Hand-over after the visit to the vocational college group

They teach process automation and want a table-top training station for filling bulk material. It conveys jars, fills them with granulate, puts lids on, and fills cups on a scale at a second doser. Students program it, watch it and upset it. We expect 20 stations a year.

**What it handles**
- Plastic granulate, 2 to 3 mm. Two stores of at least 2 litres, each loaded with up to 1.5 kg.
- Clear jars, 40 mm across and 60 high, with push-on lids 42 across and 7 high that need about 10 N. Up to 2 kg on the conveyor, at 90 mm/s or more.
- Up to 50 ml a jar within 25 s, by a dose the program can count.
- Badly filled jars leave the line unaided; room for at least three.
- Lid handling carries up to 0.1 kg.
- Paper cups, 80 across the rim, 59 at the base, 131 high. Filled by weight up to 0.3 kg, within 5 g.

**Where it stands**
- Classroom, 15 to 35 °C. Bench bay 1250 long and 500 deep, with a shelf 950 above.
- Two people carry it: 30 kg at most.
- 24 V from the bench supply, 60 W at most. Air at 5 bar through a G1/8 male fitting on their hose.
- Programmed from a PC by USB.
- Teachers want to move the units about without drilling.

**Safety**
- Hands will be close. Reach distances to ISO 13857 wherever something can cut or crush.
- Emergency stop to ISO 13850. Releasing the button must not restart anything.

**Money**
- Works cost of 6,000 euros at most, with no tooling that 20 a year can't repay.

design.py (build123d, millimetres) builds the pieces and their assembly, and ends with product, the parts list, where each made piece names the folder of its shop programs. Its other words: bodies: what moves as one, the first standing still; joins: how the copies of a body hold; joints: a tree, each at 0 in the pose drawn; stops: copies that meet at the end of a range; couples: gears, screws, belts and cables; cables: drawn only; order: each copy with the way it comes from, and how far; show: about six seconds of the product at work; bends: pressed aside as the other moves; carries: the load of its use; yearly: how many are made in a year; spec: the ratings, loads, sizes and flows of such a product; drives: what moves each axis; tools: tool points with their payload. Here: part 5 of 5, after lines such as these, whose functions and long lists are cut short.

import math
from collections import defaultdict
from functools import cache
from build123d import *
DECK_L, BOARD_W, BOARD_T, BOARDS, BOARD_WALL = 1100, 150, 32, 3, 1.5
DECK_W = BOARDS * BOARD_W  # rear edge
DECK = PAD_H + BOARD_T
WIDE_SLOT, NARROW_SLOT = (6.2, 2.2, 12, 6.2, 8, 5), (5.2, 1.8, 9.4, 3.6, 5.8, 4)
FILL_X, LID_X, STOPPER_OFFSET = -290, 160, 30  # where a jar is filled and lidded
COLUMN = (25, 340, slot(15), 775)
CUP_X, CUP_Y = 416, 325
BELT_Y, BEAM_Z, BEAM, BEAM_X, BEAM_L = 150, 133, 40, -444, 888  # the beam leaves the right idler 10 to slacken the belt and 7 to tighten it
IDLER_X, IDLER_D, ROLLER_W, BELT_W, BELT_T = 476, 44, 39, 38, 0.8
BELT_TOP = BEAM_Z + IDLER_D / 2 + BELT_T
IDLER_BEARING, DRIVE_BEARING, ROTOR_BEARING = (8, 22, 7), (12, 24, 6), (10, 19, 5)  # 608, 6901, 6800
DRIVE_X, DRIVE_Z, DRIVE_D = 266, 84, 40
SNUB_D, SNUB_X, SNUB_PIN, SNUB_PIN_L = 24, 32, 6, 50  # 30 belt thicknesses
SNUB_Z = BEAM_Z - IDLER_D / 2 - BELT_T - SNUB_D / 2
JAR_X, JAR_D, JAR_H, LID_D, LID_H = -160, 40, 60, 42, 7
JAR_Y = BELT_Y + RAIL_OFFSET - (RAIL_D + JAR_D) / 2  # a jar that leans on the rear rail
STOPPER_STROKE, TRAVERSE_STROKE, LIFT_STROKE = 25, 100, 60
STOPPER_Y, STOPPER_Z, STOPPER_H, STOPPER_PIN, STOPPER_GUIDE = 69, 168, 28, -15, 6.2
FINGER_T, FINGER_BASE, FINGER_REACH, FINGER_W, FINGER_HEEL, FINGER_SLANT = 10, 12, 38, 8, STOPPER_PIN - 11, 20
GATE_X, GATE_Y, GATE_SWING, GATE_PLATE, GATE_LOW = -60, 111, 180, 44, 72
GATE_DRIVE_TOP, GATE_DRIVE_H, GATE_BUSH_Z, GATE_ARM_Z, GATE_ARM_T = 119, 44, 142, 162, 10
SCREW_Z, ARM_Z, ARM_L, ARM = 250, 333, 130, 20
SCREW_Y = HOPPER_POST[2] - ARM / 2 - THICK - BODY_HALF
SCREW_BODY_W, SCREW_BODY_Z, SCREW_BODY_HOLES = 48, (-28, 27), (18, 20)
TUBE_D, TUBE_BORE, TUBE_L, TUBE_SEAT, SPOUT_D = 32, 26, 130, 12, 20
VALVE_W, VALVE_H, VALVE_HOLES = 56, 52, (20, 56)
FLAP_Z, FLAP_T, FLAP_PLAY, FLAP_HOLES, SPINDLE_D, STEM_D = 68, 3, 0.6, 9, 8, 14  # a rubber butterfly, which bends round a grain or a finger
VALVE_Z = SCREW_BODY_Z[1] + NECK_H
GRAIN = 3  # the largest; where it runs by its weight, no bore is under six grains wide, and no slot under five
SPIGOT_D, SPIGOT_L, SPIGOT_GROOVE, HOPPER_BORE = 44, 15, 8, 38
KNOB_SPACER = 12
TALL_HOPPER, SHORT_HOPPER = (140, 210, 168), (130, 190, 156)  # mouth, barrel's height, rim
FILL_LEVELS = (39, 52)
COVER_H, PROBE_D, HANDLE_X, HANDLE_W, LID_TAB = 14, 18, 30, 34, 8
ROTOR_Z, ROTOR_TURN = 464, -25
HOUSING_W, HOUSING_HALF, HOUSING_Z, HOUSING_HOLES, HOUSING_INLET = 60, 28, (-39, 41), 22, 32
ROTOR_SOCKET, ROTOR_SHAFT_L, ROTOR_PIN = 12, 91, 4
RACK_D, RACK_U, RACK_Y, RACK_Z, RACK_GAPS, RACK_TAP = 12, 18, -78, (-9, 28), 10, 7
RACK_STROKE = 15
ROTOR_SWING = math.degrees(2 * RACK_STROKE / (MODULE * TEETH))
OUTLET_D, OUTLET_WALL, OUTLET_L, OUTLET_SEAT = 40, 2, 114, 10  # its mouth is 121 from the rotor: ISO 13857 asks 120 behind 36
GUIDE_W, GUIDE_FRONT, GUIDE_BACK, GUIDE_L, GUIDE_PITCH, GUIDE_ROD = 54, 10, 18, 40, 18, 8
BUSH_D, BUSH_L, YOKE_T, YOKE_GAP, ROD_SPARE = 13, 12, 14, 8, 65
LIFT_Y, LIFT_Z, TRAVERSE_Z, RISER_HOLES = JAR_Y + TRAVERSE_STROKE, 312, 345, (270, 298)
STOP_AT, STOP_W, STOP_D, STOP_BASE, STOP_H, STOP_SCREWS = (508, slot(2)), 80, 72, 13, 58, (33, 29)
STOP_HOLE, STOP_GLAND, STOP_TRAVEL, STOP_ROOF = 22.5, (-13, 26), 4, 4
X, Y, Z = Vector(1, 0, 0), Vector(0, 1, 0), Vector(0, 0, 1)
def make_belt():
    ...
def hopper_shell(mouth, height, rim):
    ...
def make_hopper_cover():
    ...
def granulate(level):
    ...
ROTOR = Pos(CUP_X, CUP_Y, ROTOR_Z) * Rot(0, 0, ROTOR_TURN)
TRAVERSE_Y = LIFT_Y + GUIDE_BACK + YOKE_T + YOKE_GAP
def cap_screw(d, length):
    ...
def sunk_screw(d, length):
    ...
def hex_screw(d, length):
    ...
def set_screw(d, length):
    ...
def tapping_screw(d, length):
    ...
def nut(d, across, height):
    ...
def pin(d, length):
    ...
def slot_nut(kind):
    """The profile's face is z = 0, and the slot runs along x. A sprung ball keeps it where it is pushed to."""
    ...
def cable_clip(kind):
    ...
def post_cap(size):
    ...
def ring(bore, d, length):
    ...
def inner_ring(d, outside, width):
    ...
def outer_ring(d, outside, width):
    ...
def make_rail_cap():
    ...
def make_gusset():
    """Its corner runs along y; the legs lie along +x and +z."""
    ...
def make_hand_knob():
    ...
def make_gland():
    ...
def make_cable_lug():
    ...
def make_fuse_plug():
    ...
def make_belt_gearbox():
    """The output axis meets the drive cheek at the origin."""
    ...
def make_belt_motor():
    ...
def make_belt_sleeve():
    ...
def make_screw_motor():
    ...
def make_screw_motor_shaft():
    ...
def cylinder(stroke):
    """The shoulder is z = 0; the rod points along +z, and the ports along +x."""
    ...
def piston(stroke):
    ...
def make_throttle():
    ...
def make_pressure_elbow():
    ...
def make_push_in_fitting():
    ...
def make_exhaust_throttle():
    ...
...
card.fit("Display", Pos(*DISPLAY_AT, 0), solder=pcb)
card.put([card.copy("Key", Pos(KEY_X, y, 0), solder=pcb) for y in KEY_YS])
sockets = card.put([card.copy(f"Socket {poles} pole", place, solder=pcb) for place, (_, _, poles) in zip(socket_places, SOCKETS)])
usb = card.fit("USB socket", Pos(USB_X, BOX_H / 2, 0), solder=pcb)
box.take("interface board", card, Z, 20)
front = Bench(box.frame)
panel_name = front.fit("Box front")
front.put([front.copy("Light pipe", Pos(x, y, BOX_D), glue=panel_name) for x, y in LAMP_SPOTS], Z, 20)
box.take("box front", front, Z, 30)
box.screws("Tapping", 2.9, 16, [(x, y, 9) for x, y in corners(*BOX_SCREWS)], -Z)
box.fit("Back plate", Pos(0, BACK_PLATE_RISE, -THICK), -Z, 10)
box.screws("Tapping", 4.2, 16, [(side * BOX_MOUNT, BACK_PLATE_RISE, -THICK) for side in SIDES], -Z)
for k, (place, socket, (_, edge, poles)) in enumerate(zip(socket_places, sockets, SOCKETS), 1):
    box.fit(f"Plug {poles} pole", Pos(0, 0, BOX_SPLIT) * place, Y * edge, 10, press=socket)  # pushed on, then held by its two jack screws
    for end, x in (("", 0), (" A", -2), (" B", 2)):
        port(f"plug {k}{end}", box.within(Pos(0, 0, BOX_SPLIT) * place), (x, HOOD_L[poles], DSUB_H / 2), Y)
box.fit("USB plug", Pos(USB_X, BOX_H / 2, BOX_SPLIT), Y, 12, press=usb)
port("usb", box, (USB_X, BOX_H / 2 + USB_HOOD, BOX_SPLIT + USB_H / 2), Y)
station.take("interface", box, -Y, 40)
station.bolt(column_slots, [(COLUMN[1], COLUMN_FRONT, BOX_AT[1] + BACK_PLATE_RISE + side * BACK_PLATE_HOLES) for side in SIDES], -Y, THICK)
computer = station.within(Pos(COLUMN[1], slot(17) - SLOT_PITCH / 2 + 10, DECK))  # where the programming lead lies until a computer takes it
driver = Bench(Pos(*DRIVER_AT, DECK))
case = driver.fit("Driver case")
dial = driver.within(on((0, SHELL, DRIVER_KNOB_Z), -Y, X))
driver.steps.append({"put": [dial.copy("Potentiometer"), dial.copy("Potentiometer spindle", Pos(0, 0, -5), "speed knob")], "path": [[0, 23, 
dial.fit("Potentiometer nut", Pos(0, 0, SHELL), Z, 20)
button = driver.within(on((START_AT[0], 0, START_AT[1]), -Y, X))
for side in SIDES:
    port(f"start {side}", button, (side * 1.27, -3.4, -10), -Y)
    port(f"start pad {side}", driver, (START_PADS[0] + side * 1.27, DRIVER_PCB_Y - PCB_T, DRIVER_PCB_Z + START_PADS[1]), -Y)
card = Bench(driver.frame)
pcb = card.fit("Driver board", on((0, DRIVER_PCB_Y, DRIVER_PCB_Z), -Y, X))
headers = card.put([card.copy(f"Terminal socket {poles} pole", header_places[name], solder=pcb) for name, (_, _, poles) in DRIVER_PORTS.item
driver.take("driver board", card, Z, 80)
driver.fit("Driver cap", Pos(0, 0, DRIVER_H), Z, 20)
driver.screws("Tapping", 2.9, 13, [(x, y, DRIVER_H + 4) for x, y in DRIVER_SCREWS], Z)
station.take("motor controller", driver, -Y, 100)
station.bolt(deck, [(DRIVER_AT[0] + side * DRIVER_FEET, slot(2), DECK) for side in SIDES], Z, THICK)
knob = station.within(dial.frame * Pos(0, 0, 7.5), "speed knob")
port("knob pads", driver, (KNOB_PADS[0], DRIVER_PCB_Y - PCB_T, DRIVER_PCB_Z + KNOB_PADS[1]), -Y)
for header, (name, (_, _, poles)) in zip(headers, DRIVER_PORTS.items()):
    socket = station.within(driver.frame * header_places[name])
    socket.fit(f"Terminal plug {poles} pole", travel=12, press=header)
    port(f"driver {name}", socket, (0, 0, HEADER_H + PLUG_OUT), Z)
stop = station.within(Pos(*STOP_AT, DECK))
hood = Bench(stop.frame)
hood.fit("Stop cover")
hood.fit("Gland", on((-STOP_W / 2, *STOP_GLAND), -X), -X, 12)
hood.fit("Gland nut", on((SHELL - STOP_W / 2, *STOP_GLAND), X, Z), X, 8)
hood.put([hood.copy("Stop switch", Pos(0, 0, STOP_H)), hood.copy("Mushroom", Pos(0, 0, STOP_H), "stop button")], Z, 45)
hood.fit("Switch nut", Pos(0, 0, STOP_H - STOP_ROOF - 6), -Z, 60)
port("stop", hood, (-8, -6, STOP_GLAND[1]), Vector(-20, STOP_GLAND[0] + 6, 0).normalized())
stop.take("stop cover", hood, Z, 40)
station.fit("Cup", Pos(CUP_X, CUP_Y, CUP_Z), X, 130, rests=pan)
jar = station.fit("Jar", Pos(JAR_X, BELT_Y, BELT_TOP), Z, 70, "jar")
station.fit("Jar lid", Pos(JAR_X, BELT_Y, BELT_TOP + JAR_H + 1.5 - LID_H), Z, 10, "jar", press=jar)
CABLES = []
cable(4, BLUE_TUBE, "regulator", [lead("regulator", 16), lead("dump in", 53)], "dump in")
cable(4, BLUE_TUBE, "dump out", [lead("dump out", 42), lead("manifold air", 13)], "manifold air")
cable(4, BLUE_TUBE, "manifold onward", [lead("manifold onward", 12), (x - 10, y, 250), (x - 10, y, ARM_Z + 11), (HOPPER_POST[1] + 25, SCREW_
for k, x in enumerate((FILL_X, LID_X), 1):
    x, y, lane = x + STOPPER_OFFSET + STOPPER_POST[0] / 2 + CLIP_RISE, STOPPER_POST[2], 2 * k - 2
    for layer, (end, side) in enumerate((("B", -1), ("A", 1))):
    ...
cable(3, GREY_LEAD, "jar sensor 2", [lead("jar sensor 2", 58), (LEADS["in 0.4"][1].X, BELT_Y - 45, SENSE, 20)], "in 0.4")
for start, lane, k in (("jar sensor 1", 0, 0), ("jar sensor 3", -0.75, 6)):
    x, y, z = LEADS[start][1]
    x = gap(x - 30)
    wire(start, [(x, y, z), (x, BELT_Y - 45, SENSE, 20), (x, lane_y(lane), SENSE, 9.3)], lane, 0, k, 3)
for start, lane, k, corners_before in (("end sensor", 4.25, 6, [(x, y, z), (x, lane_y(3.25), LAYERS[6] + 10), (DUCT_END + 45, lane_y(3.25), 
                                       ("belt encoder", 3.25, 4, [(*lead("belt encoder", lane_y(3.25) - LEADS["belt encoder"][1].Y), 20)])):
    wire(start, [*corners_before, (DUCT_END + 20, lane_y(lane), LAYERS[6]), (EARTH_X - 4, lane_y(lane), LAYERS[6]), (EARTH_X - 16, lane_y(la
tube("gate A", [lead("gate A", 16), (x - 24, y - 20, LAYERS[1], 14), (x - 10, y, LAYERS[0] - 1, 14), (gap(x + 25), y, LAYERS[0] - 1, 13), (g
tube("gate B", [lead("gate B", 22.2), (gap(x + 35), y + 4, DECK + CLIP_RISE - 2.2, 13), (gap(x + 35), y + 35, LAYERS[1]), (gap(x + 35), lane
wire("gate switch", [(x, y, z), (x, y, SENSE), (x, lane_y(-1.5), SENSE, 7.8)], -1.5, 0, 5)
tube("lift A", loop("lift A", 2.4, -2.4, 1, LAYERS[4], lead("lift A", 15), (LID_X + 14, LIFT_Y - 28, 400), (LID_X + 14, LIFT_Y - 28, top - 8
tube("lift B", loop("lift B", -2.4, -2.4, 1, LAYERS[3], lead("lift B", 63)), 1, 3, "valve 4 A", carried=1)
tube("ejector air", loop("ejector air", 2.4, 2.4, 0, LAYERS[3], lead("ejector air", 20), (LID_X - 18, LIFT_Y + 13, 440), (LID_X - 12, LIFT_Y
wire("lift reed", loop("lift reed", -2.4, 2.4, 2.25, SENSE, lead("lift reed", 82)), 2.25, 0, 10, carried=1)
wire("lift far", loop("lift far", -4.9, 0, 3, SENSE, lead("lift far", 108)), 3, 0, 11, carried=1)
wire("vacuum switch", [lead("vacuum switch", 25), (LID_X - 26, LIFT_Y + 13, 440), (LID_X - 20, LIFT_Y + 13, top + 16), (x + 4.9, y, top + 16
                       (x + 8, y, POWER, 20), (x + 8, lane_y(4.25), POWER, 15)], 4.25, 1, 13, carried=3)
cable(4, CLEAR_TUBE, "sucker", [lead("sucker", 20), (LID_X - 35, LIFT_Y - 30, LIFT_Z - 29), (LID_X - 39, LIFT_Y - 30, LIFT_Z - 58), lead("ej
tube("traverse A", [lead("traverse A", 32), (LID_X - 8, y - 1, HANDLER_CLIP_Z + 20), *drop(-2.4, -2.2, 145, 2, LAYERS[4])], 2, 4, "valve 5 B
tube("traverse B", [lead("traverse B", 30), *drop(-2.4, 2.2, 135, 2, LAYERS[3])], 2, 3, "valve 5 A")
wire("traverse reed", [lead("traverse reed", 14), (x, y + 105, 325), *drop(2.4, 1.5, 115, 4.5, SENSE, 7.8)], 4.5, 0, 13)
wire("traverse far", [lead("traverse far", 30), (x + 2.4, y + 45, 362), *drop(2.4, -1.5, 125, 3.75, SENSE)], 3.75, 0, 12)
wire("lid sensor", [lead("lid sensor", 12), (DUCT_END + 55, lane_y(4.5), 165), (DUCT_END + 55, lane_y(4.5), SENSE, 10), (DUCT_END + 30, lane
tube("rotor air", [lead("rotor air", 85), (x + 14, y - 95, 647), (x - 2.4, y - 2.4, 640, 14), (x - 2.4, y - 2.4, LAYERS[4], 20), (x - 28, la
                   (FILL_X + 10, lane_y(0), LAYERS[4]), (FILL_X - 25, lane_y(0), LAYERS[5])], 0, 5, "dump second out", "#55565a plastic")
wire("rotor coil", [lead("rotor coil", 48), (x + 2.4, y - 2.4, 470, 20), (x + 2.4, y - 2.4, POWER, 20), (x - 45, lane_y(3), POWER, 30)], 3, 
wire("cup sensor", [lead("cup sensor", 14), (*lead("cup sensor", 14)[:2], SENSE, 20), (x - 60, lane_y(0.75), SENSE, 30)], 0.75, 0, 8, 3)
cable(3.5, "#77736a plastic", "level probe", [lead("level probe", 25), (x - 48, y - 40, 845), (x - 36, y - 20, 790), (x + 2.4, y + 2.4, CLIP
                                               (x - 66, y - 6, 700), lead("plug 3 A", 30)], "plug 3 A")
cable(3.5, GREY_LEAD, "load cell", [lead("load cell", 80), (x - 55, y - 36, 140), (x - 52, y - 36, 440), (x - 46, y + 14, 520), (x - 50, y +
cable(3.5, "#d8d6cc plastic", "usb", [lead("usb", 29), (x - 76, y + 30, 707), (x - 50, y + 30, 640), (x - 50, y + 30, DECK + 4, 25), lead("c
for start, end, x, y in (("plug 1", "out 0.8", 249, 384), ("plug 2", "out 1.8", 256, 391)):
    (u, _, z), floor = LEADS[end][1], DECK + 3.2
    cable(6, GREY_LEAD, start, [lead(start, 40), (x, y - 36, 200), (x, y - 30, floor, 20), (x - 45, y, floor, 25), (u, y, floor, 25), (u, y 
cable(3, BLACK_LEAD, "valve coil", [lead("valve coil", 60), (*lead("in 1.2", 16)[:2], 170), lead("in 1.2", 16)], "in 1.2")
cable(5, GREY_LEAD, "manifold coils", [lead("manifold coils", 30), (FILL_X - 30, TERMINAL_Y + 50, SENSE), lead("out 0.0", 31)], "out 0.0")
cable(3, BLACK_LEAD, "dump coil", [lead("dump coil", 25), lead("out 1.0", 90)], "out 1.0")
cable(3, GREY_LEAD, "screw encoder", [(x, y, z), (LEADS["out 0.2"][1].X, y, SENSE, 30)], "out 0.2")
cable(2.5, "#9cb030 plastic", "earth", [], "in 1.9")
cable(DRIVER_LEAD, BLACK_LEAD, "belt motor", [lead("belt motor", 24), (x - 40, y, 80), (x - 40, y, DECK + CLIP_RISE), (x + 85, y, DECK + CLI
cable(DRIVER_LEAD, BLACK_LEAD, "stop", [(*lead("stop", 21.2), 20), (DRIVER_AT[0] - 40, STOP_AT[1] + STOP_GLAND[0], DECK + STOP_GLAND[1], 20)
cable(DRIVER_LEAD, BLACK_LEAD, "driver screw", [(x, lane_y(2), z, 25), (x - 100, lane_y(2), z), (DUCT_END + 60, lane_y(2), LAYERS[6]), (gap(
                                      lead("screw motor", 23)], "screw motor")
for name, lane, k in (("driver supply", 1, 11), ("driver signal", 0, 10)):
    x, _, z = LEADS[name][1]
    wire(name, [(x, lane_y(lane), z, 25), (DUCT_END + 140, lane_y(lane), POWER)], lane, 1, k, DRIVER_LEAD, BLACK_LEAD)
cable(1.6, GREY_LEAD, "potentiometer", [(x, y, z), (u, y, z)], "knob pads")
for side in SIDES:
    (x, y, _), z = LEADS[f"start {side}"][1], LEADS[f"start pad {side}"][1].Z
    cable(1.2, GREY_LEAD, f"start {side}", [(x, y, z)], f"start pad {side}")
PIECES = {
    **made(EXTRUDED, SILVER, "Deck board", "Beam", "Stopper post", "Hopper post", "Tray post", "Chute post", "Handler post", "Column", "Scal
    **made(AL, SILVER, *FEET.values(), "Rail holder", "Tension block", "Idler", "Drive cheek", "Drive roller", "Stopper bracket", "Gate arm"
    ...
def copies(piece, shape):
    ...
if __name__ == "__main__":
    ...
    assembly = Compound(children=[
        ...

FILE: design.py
        *copies("Fuse 3 A", make_fuse_plug()),  # Fuse 3 A
        *copies("Cable lug", make_cable_lug()),  # Cable lug
        *copies("Nut M5", nut(5, 8, 4.7)),  # Nut M5
        *copies("Deck clip", cable_clip(WIDE_SLOT)),  # Deck clip
        *copies("Bearing 608 inner", inner_ring(*IDLER_BEARING)),  # Bearing 608 inner
        *copies("Bearing 608 outer", outer_ring(*IDLER_BEARING)),  # Bearing 608 outer
        *copies("Tension nut", nut(3, 5.5, 2.4)),  # Tension nut
        *copies("Bearing 6901 inner", inner_ring(*DRIVE_BEARING)),  # Bearing 6901 inner
        *copies("Bearing 6901 outer", outer_ring(*DRIVE_BEARING)),  # Bearing 6901 outer
        *copies("Dowel 6x50", pin(SNUB_PIN, SNUB_PIN_L)),  # Dowel 6x50
        *copies("Belt", make_belt()),  # Belt
        *copies("Belt gearbox", make_belt_gearbox()),  # Belt gearbox
        *copies("Belt motor", make_belt_motor()),  # Belt motor
        *copies("Belt sleeve", make_belt_sleeve()),  # Belt sleeve
        *copies("Jar sensor", barrel_sensor(8, 30)),  # Jar sensor
        *copies("Sensor nut M8", nut(8, 13, 4)),  # Sensor nut M8
        *copies("Plug M8", angled_plug(0.7 * 8, 24)),  # Plug M8
        *copies("Rail cap", make_rail_cap()),  # Rail cap
        *copies("Gate actuator", make_gate_actuator()),  # Gate actuator
        *copies("Gate actuator shaft", make_gate_actuator_shaft()),  # Gate actuator shaft
        *copies("Throttle", make_throttle()),  # Throttle
        *copies("Pressure elbow", make_pressure_elbow()),  # Pressure elbow
        *copies("Exhaust throttle", make_exhaust_throttle()),  # Exhaust throttle
        *copies("Post cap 20", post_cap(20)),  # Post cap 20
        *copies("Washer M3", ring(3.2, 7, 0.5)),  # Washer M3
        *copies("Washer M4", ring(4.3, 9, 0.8)),  # Washer M4
        *copies("Washer M5", ring(5.3, 10, 1)),  # Washer M5
        *copies("Slot nut M4", slot_nut(NARROW_SLOT)),  # Slot nut M4
        *copies("Post clip", cable_clip(NARROW_SLOT)),  # Post clip
        *copies("Stopper cylinder", cylinder(STOPPER_STROKE)),  # Stopper cylinder
        *copies("Stopper piston", piston(STOPPER_STROKE)),  # Stopper piston
        *copies("Rod nut", nut(4, 7, 2)),  # Rod nut
        *copies("Reed switch", make_reed_switch()),  # Reed switch
        *copies("Dowel 6x55", pin(6, 55)),  # Dowel 6x55
        *copies("Manifold", make_manifold()),  # Manifold
        *copies("Dump valve", make_dump_valve()),  # Dump valve
        *copies("Regulator", make_regulator()),  # Regulator
        *copies("Regulator knob", make_regulator_knob()),  # Regulator knob
        *copies("Gauge", make_gauge()),  # Gauge
        *copies("Gusset", make_gusset()),  # Gusset
        *copies("Valve actuator", make_valve_actuator()),  # Valve actuator
        *copies("Actuator coil", make_actuator_coil()),  # Actuator coil
        *copies("Coil plug", make_coil_plug()),  # Coil plug
        *copies("Actuator hub", make_actuator_hub()),  # Actuator hub
        *copies("Screw motor", make_screw_motor()),  # Screw motor
        *copies("Screw motor shaft", make_screw_motor_shaft()),  # Screw motor shaft
        *copies("Hand knob", make_hand_knob()),  # Hand knob
        *copies("Tall hopper", hopper_shell(*TALL_HOPPER)),  # Tall hopper
        *copies("Tall granulate", granulate(FILL_LEVELS[0])),  # Tall granulate
        *copies("Post cap 30", post_cap(30)),  # Post cap 30
        *copies("Lid sensor", barrel_sensor(5, 36)),  # Lid sensor
        *copies("Sensor nut M5", nut(5, 7, 2.5)),  # Sensor nut M5
        *copies("Jar lid", make_jar_lid()),  # Jar lid
        *copies("Lift cylinder", cylinder(LIFT_STROKE)),  # Lift cylinder
        *copies("Lift piston", piston(LIFT_STROKE)),  # Lift piston
        *copies("Lift rod", pin(GUIDE_ROD, LIFT_STROKE + ROD_SPARE)),  # Lift rod
        *copies("Cup holder", make_cup_holder()),  # Cup holder
        *copies("Suction cup", make_suction_cup()),  # Suction cup
        *copies("Traverse cylinder", cylinder(TRAVERSE_STROKE)),  # Traverse cylinder
        *copies("Traverse piston", piston(TRAVERSE_STROKE)),  # Traverse piston
        *copies("Traverse rod", pin(GUIDE_ROD, TRAVERSE_STROKE + ROD_SPARE)),  # Traverse rod
        *copies("Ejector", make_ejector()),  # Ejector
        *copies("Post cap 25", post_cap(25)),  # Post cap 25
        *copies("Load cell", make_load_cell()),  # Load cell
        *copies("Bearing 6800 inner", inner_ring(*ROTOR_BEARING)),  # Bearing 6800 inner
        *copies("Bearing 6800 outer", outer_ring(*ROTOR_BEARING)),  # Bearing 6800 outer
        *copies("Dowel 4x40", pin(ROTOR_PIN, 40)),  # Dowel 4x40
        *copies("Rack cylinder", make_rack_cylinder()),  # Rack cylinder
        *copies("Rack piston", make_rack_piston()),  # Rack piston
        *copies("Push in fitting", make_push_in_fitting()),  # Push in fitting
        *copies("Short hopper", hopper_shell(*SHORT_HOPPER)),  # Short hopper
        *copies("Hopper cover", make_hopper_cover()),  # Hopper cover
        *copies("Knob spacer", ring(5.3, 10, KNOB_SPACER)),  # Knob spacer
        *copies("Short granulate", granulate(FILL_LEVELS[1])),  # Short granulate
        *copies("Level probe", barrel_sensor(PROBE_D, PROBE_L)),  # Level probe
        *copies("Sensor nut M18", nut(PROBE_D, 24, 4)),  # Sensor nut M18
        *copies("Plug M12", angled_plug(0.7 * PROBE_D, 34)),  # Plug M12
        *copies("Cup sensor", barrel_sensor(12, 40)),  # Cup sensor
        *copies("Sensor nut M12", nut(12, 17, 4)),  # Sensor nut M12
        *copies("Display", make_display()),  # Display
        *copies("Light pipe", make_light_pipe()),  # Light pipe
        *copies("Key", make_key()),  # Key
        *copies("Socket 26 pole", dsub_socket(26)),  # Socket 26 pole
        *copies("Socket 15 pole", dsub_socket(15)),  # Socket 15 pole
        *copies("Socket 9 pole", dsub_socket(9)),  # Socket 9 pole
        *copies("Plug 26 pole", dsub_plug(26)),  # Plug 26 pole
        *copies("Plug 15 pole", dsub_plug(15)),  # Plug 15 pole
        *copies("Plug 9 pole", dsub_plug(9)),  # Plug 9 pole
        *copies("USB socket", make_usb_socket()),  # USB socket
        *copies("USB plug", make_usb_plug()),  # USB plug
        *copies("Computer plug", make_computer_plug()),  # Computer plug
        *copies("Terminal socket 2 pole", terminal_header(2)),  # Terminal socket 2 pole
        *copies("Terminal socket 3 pole", terminal_header(3)),  # Terminal socket 3 pole
        *copies("Terminal socket 4 pole", terminal_header(4)),  # Terminal socket 4 pole
        *copies("Terminal socket 5 pole", terminal_header(5)),  # Terminal socket 5 pole
        *copies("Terminal plug 2 pole", terminal_plug(2)),  # Terminal plug 2 pole
        *copies("Terminal plug 3 pole", terminal_plug(3)),  # Terminal plug 3 pole
        *copies("Terminal plug 4 pole", terminal_plug(4)),  # Terminal plug 4 pole
        *copies("Terminal plug 5 pole", terminal_plug(5)),  # Terminal plug 5 pole
        *copies("Start button", make_start_button()),  # Start button
        *copies("Potentiometer", make_potentiometer()),  # Potentiometer
        *copies("Potentiometer spindle", pin(6, 21.5)),  # Potentiometer spindle
        *copies("Potentiometer nut", nut(7, 10, 2)),  # Potentiometer nut
        *copies("Gland", make_gland()),  # Gland
        *copies("Gland nut", nut(16, 20, 5)),  # Gland nut
        *copies("Stop switch", make_stop_switch()),  # Stop switch
        *copies("Mushroom", make_mushroom()),  # Mushroom
        *copies("Switch nut", ring(22, 29, 6)),  # Switch nut
        *copies("Cup", make_cup()),  # Cup
        *copies("Jar", make_jar()),  # Jar
        *copies("Cap screw M3x10", cap_screw(3, 10)),  # Cap screw M3x10
        *copies("Cap screw M3x12", cap_screw(3, 12)),  # Cap screw M3x12
        *copies("Cap screw M3x25", cap_screw(3, 25)),  # Cap screw M3x25
        *copies("Cap screw M3x8", cap_screw(3, 8)),  # Cap screw M3x8
        *copies("Cap screw M4x10", cap_screw(4, 10)),  # Cap screw M4x10
        *copies("Cap screw M4x12", cap_screw(4, 12)),  # Cap screw M4x12
        *copies("Cap screw M4x16", cap_screw(4, 16)),  # Cap screw M4x16
        *copies("Cap screw M4x25", cap_screw(4, 25)),  # Cap screw M4x25
        *copies("Cap screw M4x30", cap_screw(4, 30)),  # Cap screw M4x30
        *copies("Cap screw M4x35", cap_screw(4, 35)),  # Cap screw M4x35
        *copies("Cap screw M4x50", cap_screw(4, 50)),  # Cap screw M4x50
        *copies("Cap screw M4x8", cap_screw(4, 8)),  # Cap screw M4x8
        *copies("Cap screw M5x10", cap_screw(5, 10)),  # Cap screw M5x10
        *copies("Cap screw M5x12", cap_screw(5, 12)),  # Cap screw M5x12
        *copies("Cap screw M5x14", cap_screw(5, 14)),  # Cap screw M5x14
        *copies("Cap screw M5x50", cap_screw(5, 50)),  # Cap screw M5x50
        *copies("Cap screw M5x8", cap_screw(5, 8)),  # Cap screw M5x8
        *copies("Hex screw M4x12", hex_screw(4, 12)),  # Hex screw M4x12
        *copies("Set screw M3x20", set_screw(3, 20)),  # Set screw M3x20
        *copies("Set screw M3x6", set_screw(3, 6)),  # Set screw M3x6
        *copies("Set screw M4x5", set_screw(4, 5)),  # Set screw M4x5
        *copies("Set screw M4x6", set_screw(4, 6)),  # Set screw M4x6
        *copies("Set screw M4x8", set_screw(4, 8)),  # Set screw M4x8
        *copies("Set screw M5x20", set_screw(5, 20)),  # Set screw M5x20
        *copies("Set screw M5x8", set_screw(5, 8)),  # Set screw M5x8
        *copies("Sunk screw M3x12", sunk_screw(3, 12)),  # Sunk screw M3x12
        *copies("Sunk screw M3x20", sunk_screw(3, 20)),  # Sunk screw M3x20
        *copies("Sunk screw M4x10", sunk_screw(4, 10)),  # Sunk screw M4x10
        *copies("Sunk screw M4x12", sunk_screw(4, 12)),  # Sunk screw M4x12
        *copies("Sunk screw M6x20", sunk_screw(6, 20)),  # Sunk screw M6x20
        *copies("Tapping screw 2.9x13", tapping_screw(2.9, 13)),  # Tapping screw 2.9x13
        *copies("Tapping screw 2.9x16", tapping_screw(2.9, 16)),  # Tapping screw 2.9x16
        *copies("Tapping screw 4.2x16", tapping_screw(4.2, 16)),  # Tapping screw 4.2x16
    ])


def joint(name, kind, moves, at, axis, on="frame", **more):
    return {"name": name, "type": kind, "on": on, "moves": moves, "at": numbers(at), "axis": numbers(axis), **more}


def driven(name, case, output, rated, peak, speed, **more):
    return {"joint": name, "by": [case, output], "rated": rated, "peak": peak, "speed": speed, **more}


SLIDES = [("stopper 1", "Stopper", 1, STOPPER_STROKE), ("stopper 2", "Stopper", 2, STOPPER_STROKE), ("traverse", "Traverse", 1, TRAVERSE_STROKE), ("lift", "Lift", 1, LIFT_STROKE)]


def conveyed(x):
    """The belt's and the jar's travel until the jar stands at x."""
    return {"belt": round(math.degrees((x - JAR_X) / (DRIVE_D / 2 + BELT_T / 2))), "jar": x - JAR_X}


JAR_STOP = LID_X - round((JAR_Y - BELT_Y) * math.tan(math.radians(FINGER_SLANT)), 1)  # a jar in the lane's middle meets the prong here

product = {
    "name": "Bulk-material filling training station",
    "yearly": 20,
    "pieces": PIECES,

    "bodies": {"frame": ["Deck board-1"], **{body: names for body, names in BODIES.items() if body != "frame"}},
    "joins": JOINS,
    "joints": [
        joint("belt", "hinge", "drive roller", (DRIVE_X, BELT_Y, DRIVE_Z), Y),
        joint("left idler", "hinge", "left idler", (-IDLER_X, BELT_Y, BEAM_Z), Y),
        joint("right idler", "hinge", "right idler", (IDLER_X, BELT_Y, BEAM_Z), Y),
        joint("left snub", "hinge", "left snub", (DRIVE_X - SNUB_X, BELT_Y, SNUB_Z), Y),
        joint("right snub", "hinge", "right snub", (DRIVE_X + SNUB_X, BELT_Y, SNUB_Z), Y),
        joint("valve", "hinge", "flap", (FILL_X, SCREW_Y, SCREW_Z + FLAP_Z), Y, range=[0, 90]),
        joint("screw", "hinge", "auger", (FILL_X, SCREW_Y, SCREW_Z), Y),
        joint("stopper 1", "slide", "finger 1", (FILL_X, STOPPER_Y, STOPPER_Z), Y, range=[0, STOPPER_STROKE]),
        joint("stopper 2", "slide", "finger 2", (LID_X, STOPPER_Y, STOPPER_Z), Y, range=[0, STOPPER_STROKE]),
        joint("deflector", "hinge", "gate", (GATE_X, GATE_Y, GATE_BUSH_Z), Z, range=[0, GATE_SWING]),
        joint("traverse", "slide", "carriage", (LID_X, TRAVERSE_Y, TRAVERSE_Z), -Y, range=[0, TRAVERSE_STROKE]),
        joint("lift", "slide", "sucker", (LID_X, LIFT_Y, LIFT_Z), -Z, on="carriage", range=[0, LIFT_STROKE]),
        joint("rotor", "hinge", "rotor", ROTOR.position, head.way(Y), range=[0, ROTOR_SWING]),
        joint("rack", "slide", "rack", head.point((RACK_U, RACK_Y, 0)), -Z, range=[0, RACK_STROKE]),
        # The jar only stands on the belt, which carries it by friction
        joint("jar", "slide", "jar", (JAR_X, BELT_Y, BELT_TOP), X, range=[-IDLER_X - JAR_X, IDLER_X - JAR_X], lifts_off=True, comes_out=True),
        joint("stop", "slide", "stop button", (*STOP_AT, DECK + STOP_H), -Z, range=[0, STOP_TRAVEL], holds_by=["Stop switch-1", "Mushroom-1"]),
        joint("speed", "hinge", "speed knob", dial.frame.position, Y, range=[-140, 140], holds_by=["Potentiometer-1", "Potentiometer spindle-1"]),
    ],
    "stops": [{"joint": name, "at": at, "between": [f"{unit} piston-{k}", f"{unit} cylinder-{k}"]} for name, unit, k, stroke in SLIDES for at in (0, stroke)],
    "couples": [
        *[{"follows": f"{end} idler", "drive": "belt", "between": [f"Idler-{k}", "Drive roller-1"], "belt": "Belt-1"} for k, end in ((1, "left"), (2, "right"))],
        *[{"follows": f"{end} snub", "drive": "belt", "between": [f"Snub roller-{k}", "Drive roller-1"], "belt": "Belt-1", "crossed": True} for k, end in ((1, "left"), (2, "right"))],
        {"follows": "rack", "drive": "rotor", "ratio": RACK_STROKE / ROTOR_SWING, "between": ["Rack-1", "Pinion-1"]},
    ],
    "bends": [["Suction cup-1", "Jar lid-1"], ["Suction cup-1", "Jar lid-2"], ["Wiper-1", "Rotor-1"]],
    # At 5 bar a bore of 10 pushes with 39 N and pulls with 33; the bore of 16 pushes with 100 N against its spring's 20, on a pitch radius of 14.
    # Only that spring shuts the rotor, with 0.28 N m: 13 N at its rim, which bends the wiper round a grain and harms no finger.
    # The lift goes down at 2 bar, with 16 N. The belt runs at 110 mm/s. The driver's current limits set both motors' peaks.
    "drives": [
        driven("belt", "Belt gearbox-1", "Belt sleeve-1", 1.5, 1.6, 300),
        driven("screw", "Screw motor-1", "Screw motor shaft-1", 1, 1.2, 360),
        driven("valve", "Valve actuator-1", "Actuator hub-1", 1.5, 1.5, 300),
        driven("deflector", "Gate actuator-1", "Gate actuator shaft-1", 0.35, 0.35, 180),
        driven("rotor", "Rack cylinder-1", "Rack piston-1", 1.05, 1.1, 300),
        *[driven(name, f"{unit} cylinder-{k}", f"{unit} piston-{k}", *((16, 33) if name == "lift" else (33, 39)), 200) for name, unit, k, _ in SLIDES],
    ],
    "tools": [{"on": "Suction cup-1", "at": [LID_X, LIFT_Y, SUCKER_Z], "payload_kg": 0.1}],
    # Supply: 24 V, 5 A from the laboratory's power unit at the terminal strip; air at 5 bar at the regulator's G1/8 inlet.
    #   24 V logic, 0.2 A: terminal strip (fuse 1 A, for logic and coils) -> input trunk -> interface board (fuse 0.5 A); terminal strip (fuse 1 A) -> sensors and encoders, 0.25 A.
    #   24 V coils, 0.3 A: interface board (fuse 0.5 A) -> output trunk -> the manifold's six coils and the flap's.
    #   24 V power, 1.7 A at most: terminal strip (fuse 3 A) -> supply lead -> driver board (fuse 2 A) -> stop lead -> both contacts of the stop button in series -> relay K1,
    #     which the start button pulls in and which then holds itself. Behind it lie both motor bridges and, by a 0.5 A fuse and back through the supply lead,
    #     the coils of the dump valve (its own lead) and of the rotor.
    #   5 V, 0.5 A: converter on the interface board, for processor, display, USB port and load cell.  5 V, 0.1 A: regulator on the driver board, for its timer.
    # Emergency stop: the motors lose their supply, and the dump valve vents every air drive. Stoppers, deflector, handler and flap stay where they stand, as their own valves don't switch.
    #   The standing screw holds its grain, and the rotor's spring shuts it through the exhaust throttle. Twisting the button out starts nothing while K1 is sound: that takes the start button.
    #   A welded contact of K1 could restart the motors, so two force-guided relays in series must still replace it.
    # Belt motor, limited to 0.94 A: bridge U1, pulsed by the speed knob's timer and braking when off, belt lead.  Screw motor, 0.45 A, limited to 0.53 A: bridge U2, screw lead.
    #   Outputs 9 (belt), 10 and 11 (screw forward, and back to clear a jam) reach them through the signal lead. The worm and the 50:1 gearing hold without brakes.
    #   The screw's encoder counts the dose, 20 turns a jar, and shows a stall: its own lead to the terminal strip, then the input trunk.
    #   The belt's encoder gives a pulse each 0.5 mm, likewise. A jar's middle lies halfway between the counts at which sensor 2 goes on and off;
    #   from there the belt counts a reject on to the deflector and brakes, whatever its speed, and the deflector then swings.
    # Valve coils, 42 mA each, on short-proof switches: outputs 1 to 6 by the manifold's lead (stopper 1, deflector, stopper 2, ejector, lift, traverse), 7 flap, 8 rotor.
    # Inputs, each by its own lead to the terminal strip: 1 and 2 stoppers home; 3 and 4 lift up, and down on the jar; 5 and 6 traverse home and out; 7 vacuum;
    #   8 deflector out, which a full tray prevents; 9 to 11 jar at the spout, before the deflector and under the handler; 12 lid; 13 cup.
    #   14 flap shut and 15 rotor shut share their coils' leads; 16 jar at the belt's end, which halts the belt. All are on from 12 V and off under 5 V.
    #   The two encoders, and "relay in" from the signal lead, have inputs of their own at the processor.
    #   Load cell (HX711) and level probe (0 to 10 V): their leads end in the upper plug. Programs are loaded and watched through the USB lead.
    "cables": CABLES,
    "order": station.steps,
    "carries": [{"on": ["Slide strip-1"], "newtons": 20}, {"on": ["Tall hopper-1"], "newtons": 15}, {"on": ["Short hopper-1"], "newtons": 15}, {"on": ["Pan-1"], "newtons": 3}],
    "show": [
        {"move": {**conveyed(GATE_X), "stopper 1": STOPPER_STROKE, "valve": 90, "screw": 300, "rotor": ROTOR_SWING, "lift": LIFT_STROKE}, "seconds": 1, "steady": True},
        {"move": {**conveyed((GATE_X + LID_X) / 2), "stopper 2": STOPPER_STROKE, "screw": 600, "rotor": 0, "lift": 0}, "seconds": 1, "steady": True},
        {"move": {**conveyed(JAR_STOP), "stopper 1": 0, "valve": 0, "rotor": ROTOR_SWING, "traverse": TRAVERSE_STROKE}, "seconds": 1, "steady": True},
        {"move": {"lift": LID_TRAVEL, "deflector": GATE_SWING, "rotor": 0}, "seconds": 1.6},
        {"move": {"lift": 0, "stopper 2": 0, "rotor": ROTOR_SWING}, "seconds": 0.6},
        {"move": {**conveyed(COLUMN[1]), "traverse": 0, "deflector": 0, "rotor": 0}, "seconds": 1.7, "steady": True},
    ],
    "spec": {"grams": 24000, "size": [DECK_L, DECK_W, None], "volts": 24, "watts": 60, "mates": [["Regulator-1", "G1/8"]],
             "flows": [{"of": "granulate", "bar": 0, "in": [FILL_X, SCREW_Y, SCREW_Z + VALVE_Z + VALVE_H - SPIGOT_GROOVE], "out": [FILL_X, BELT_Y, SCREW_Z - TUBE_D / 2 + 1], "open": {"valve": 90}, "shut": {"valve": 0}, "bore": 2 * GRAIN},
                       {"of": "granulate", "bar": 0, "in": [FILL_X, SCREW_Y, SCREW_Z + VALVE_Z + VALVE_H - 3], "out": [FILL_X, SCREW_Y, SCREW_Z + SCREW_BODY_Z[1]], "open": {"valve": 90}, "shut": {"valve": 0}, "bore": 5 * GRAIN},
                       {"of": "granulate", "bar": 0, "in": [CUP_X, CUP_Y, ROTOR_Z + HOUSING_Z[1] - SPIGOT_L + 1], "out": [CUP_X, CUP_Y, ROTOR_Z + HOUSING_Z[0] + OUTLET_SEAT - OUTLET_L + 2],
                        "open": {"rotor": ROTOR_SWING}, "shut": {"rotor": 0}, "bore": 6 * GRAIN}]},
}
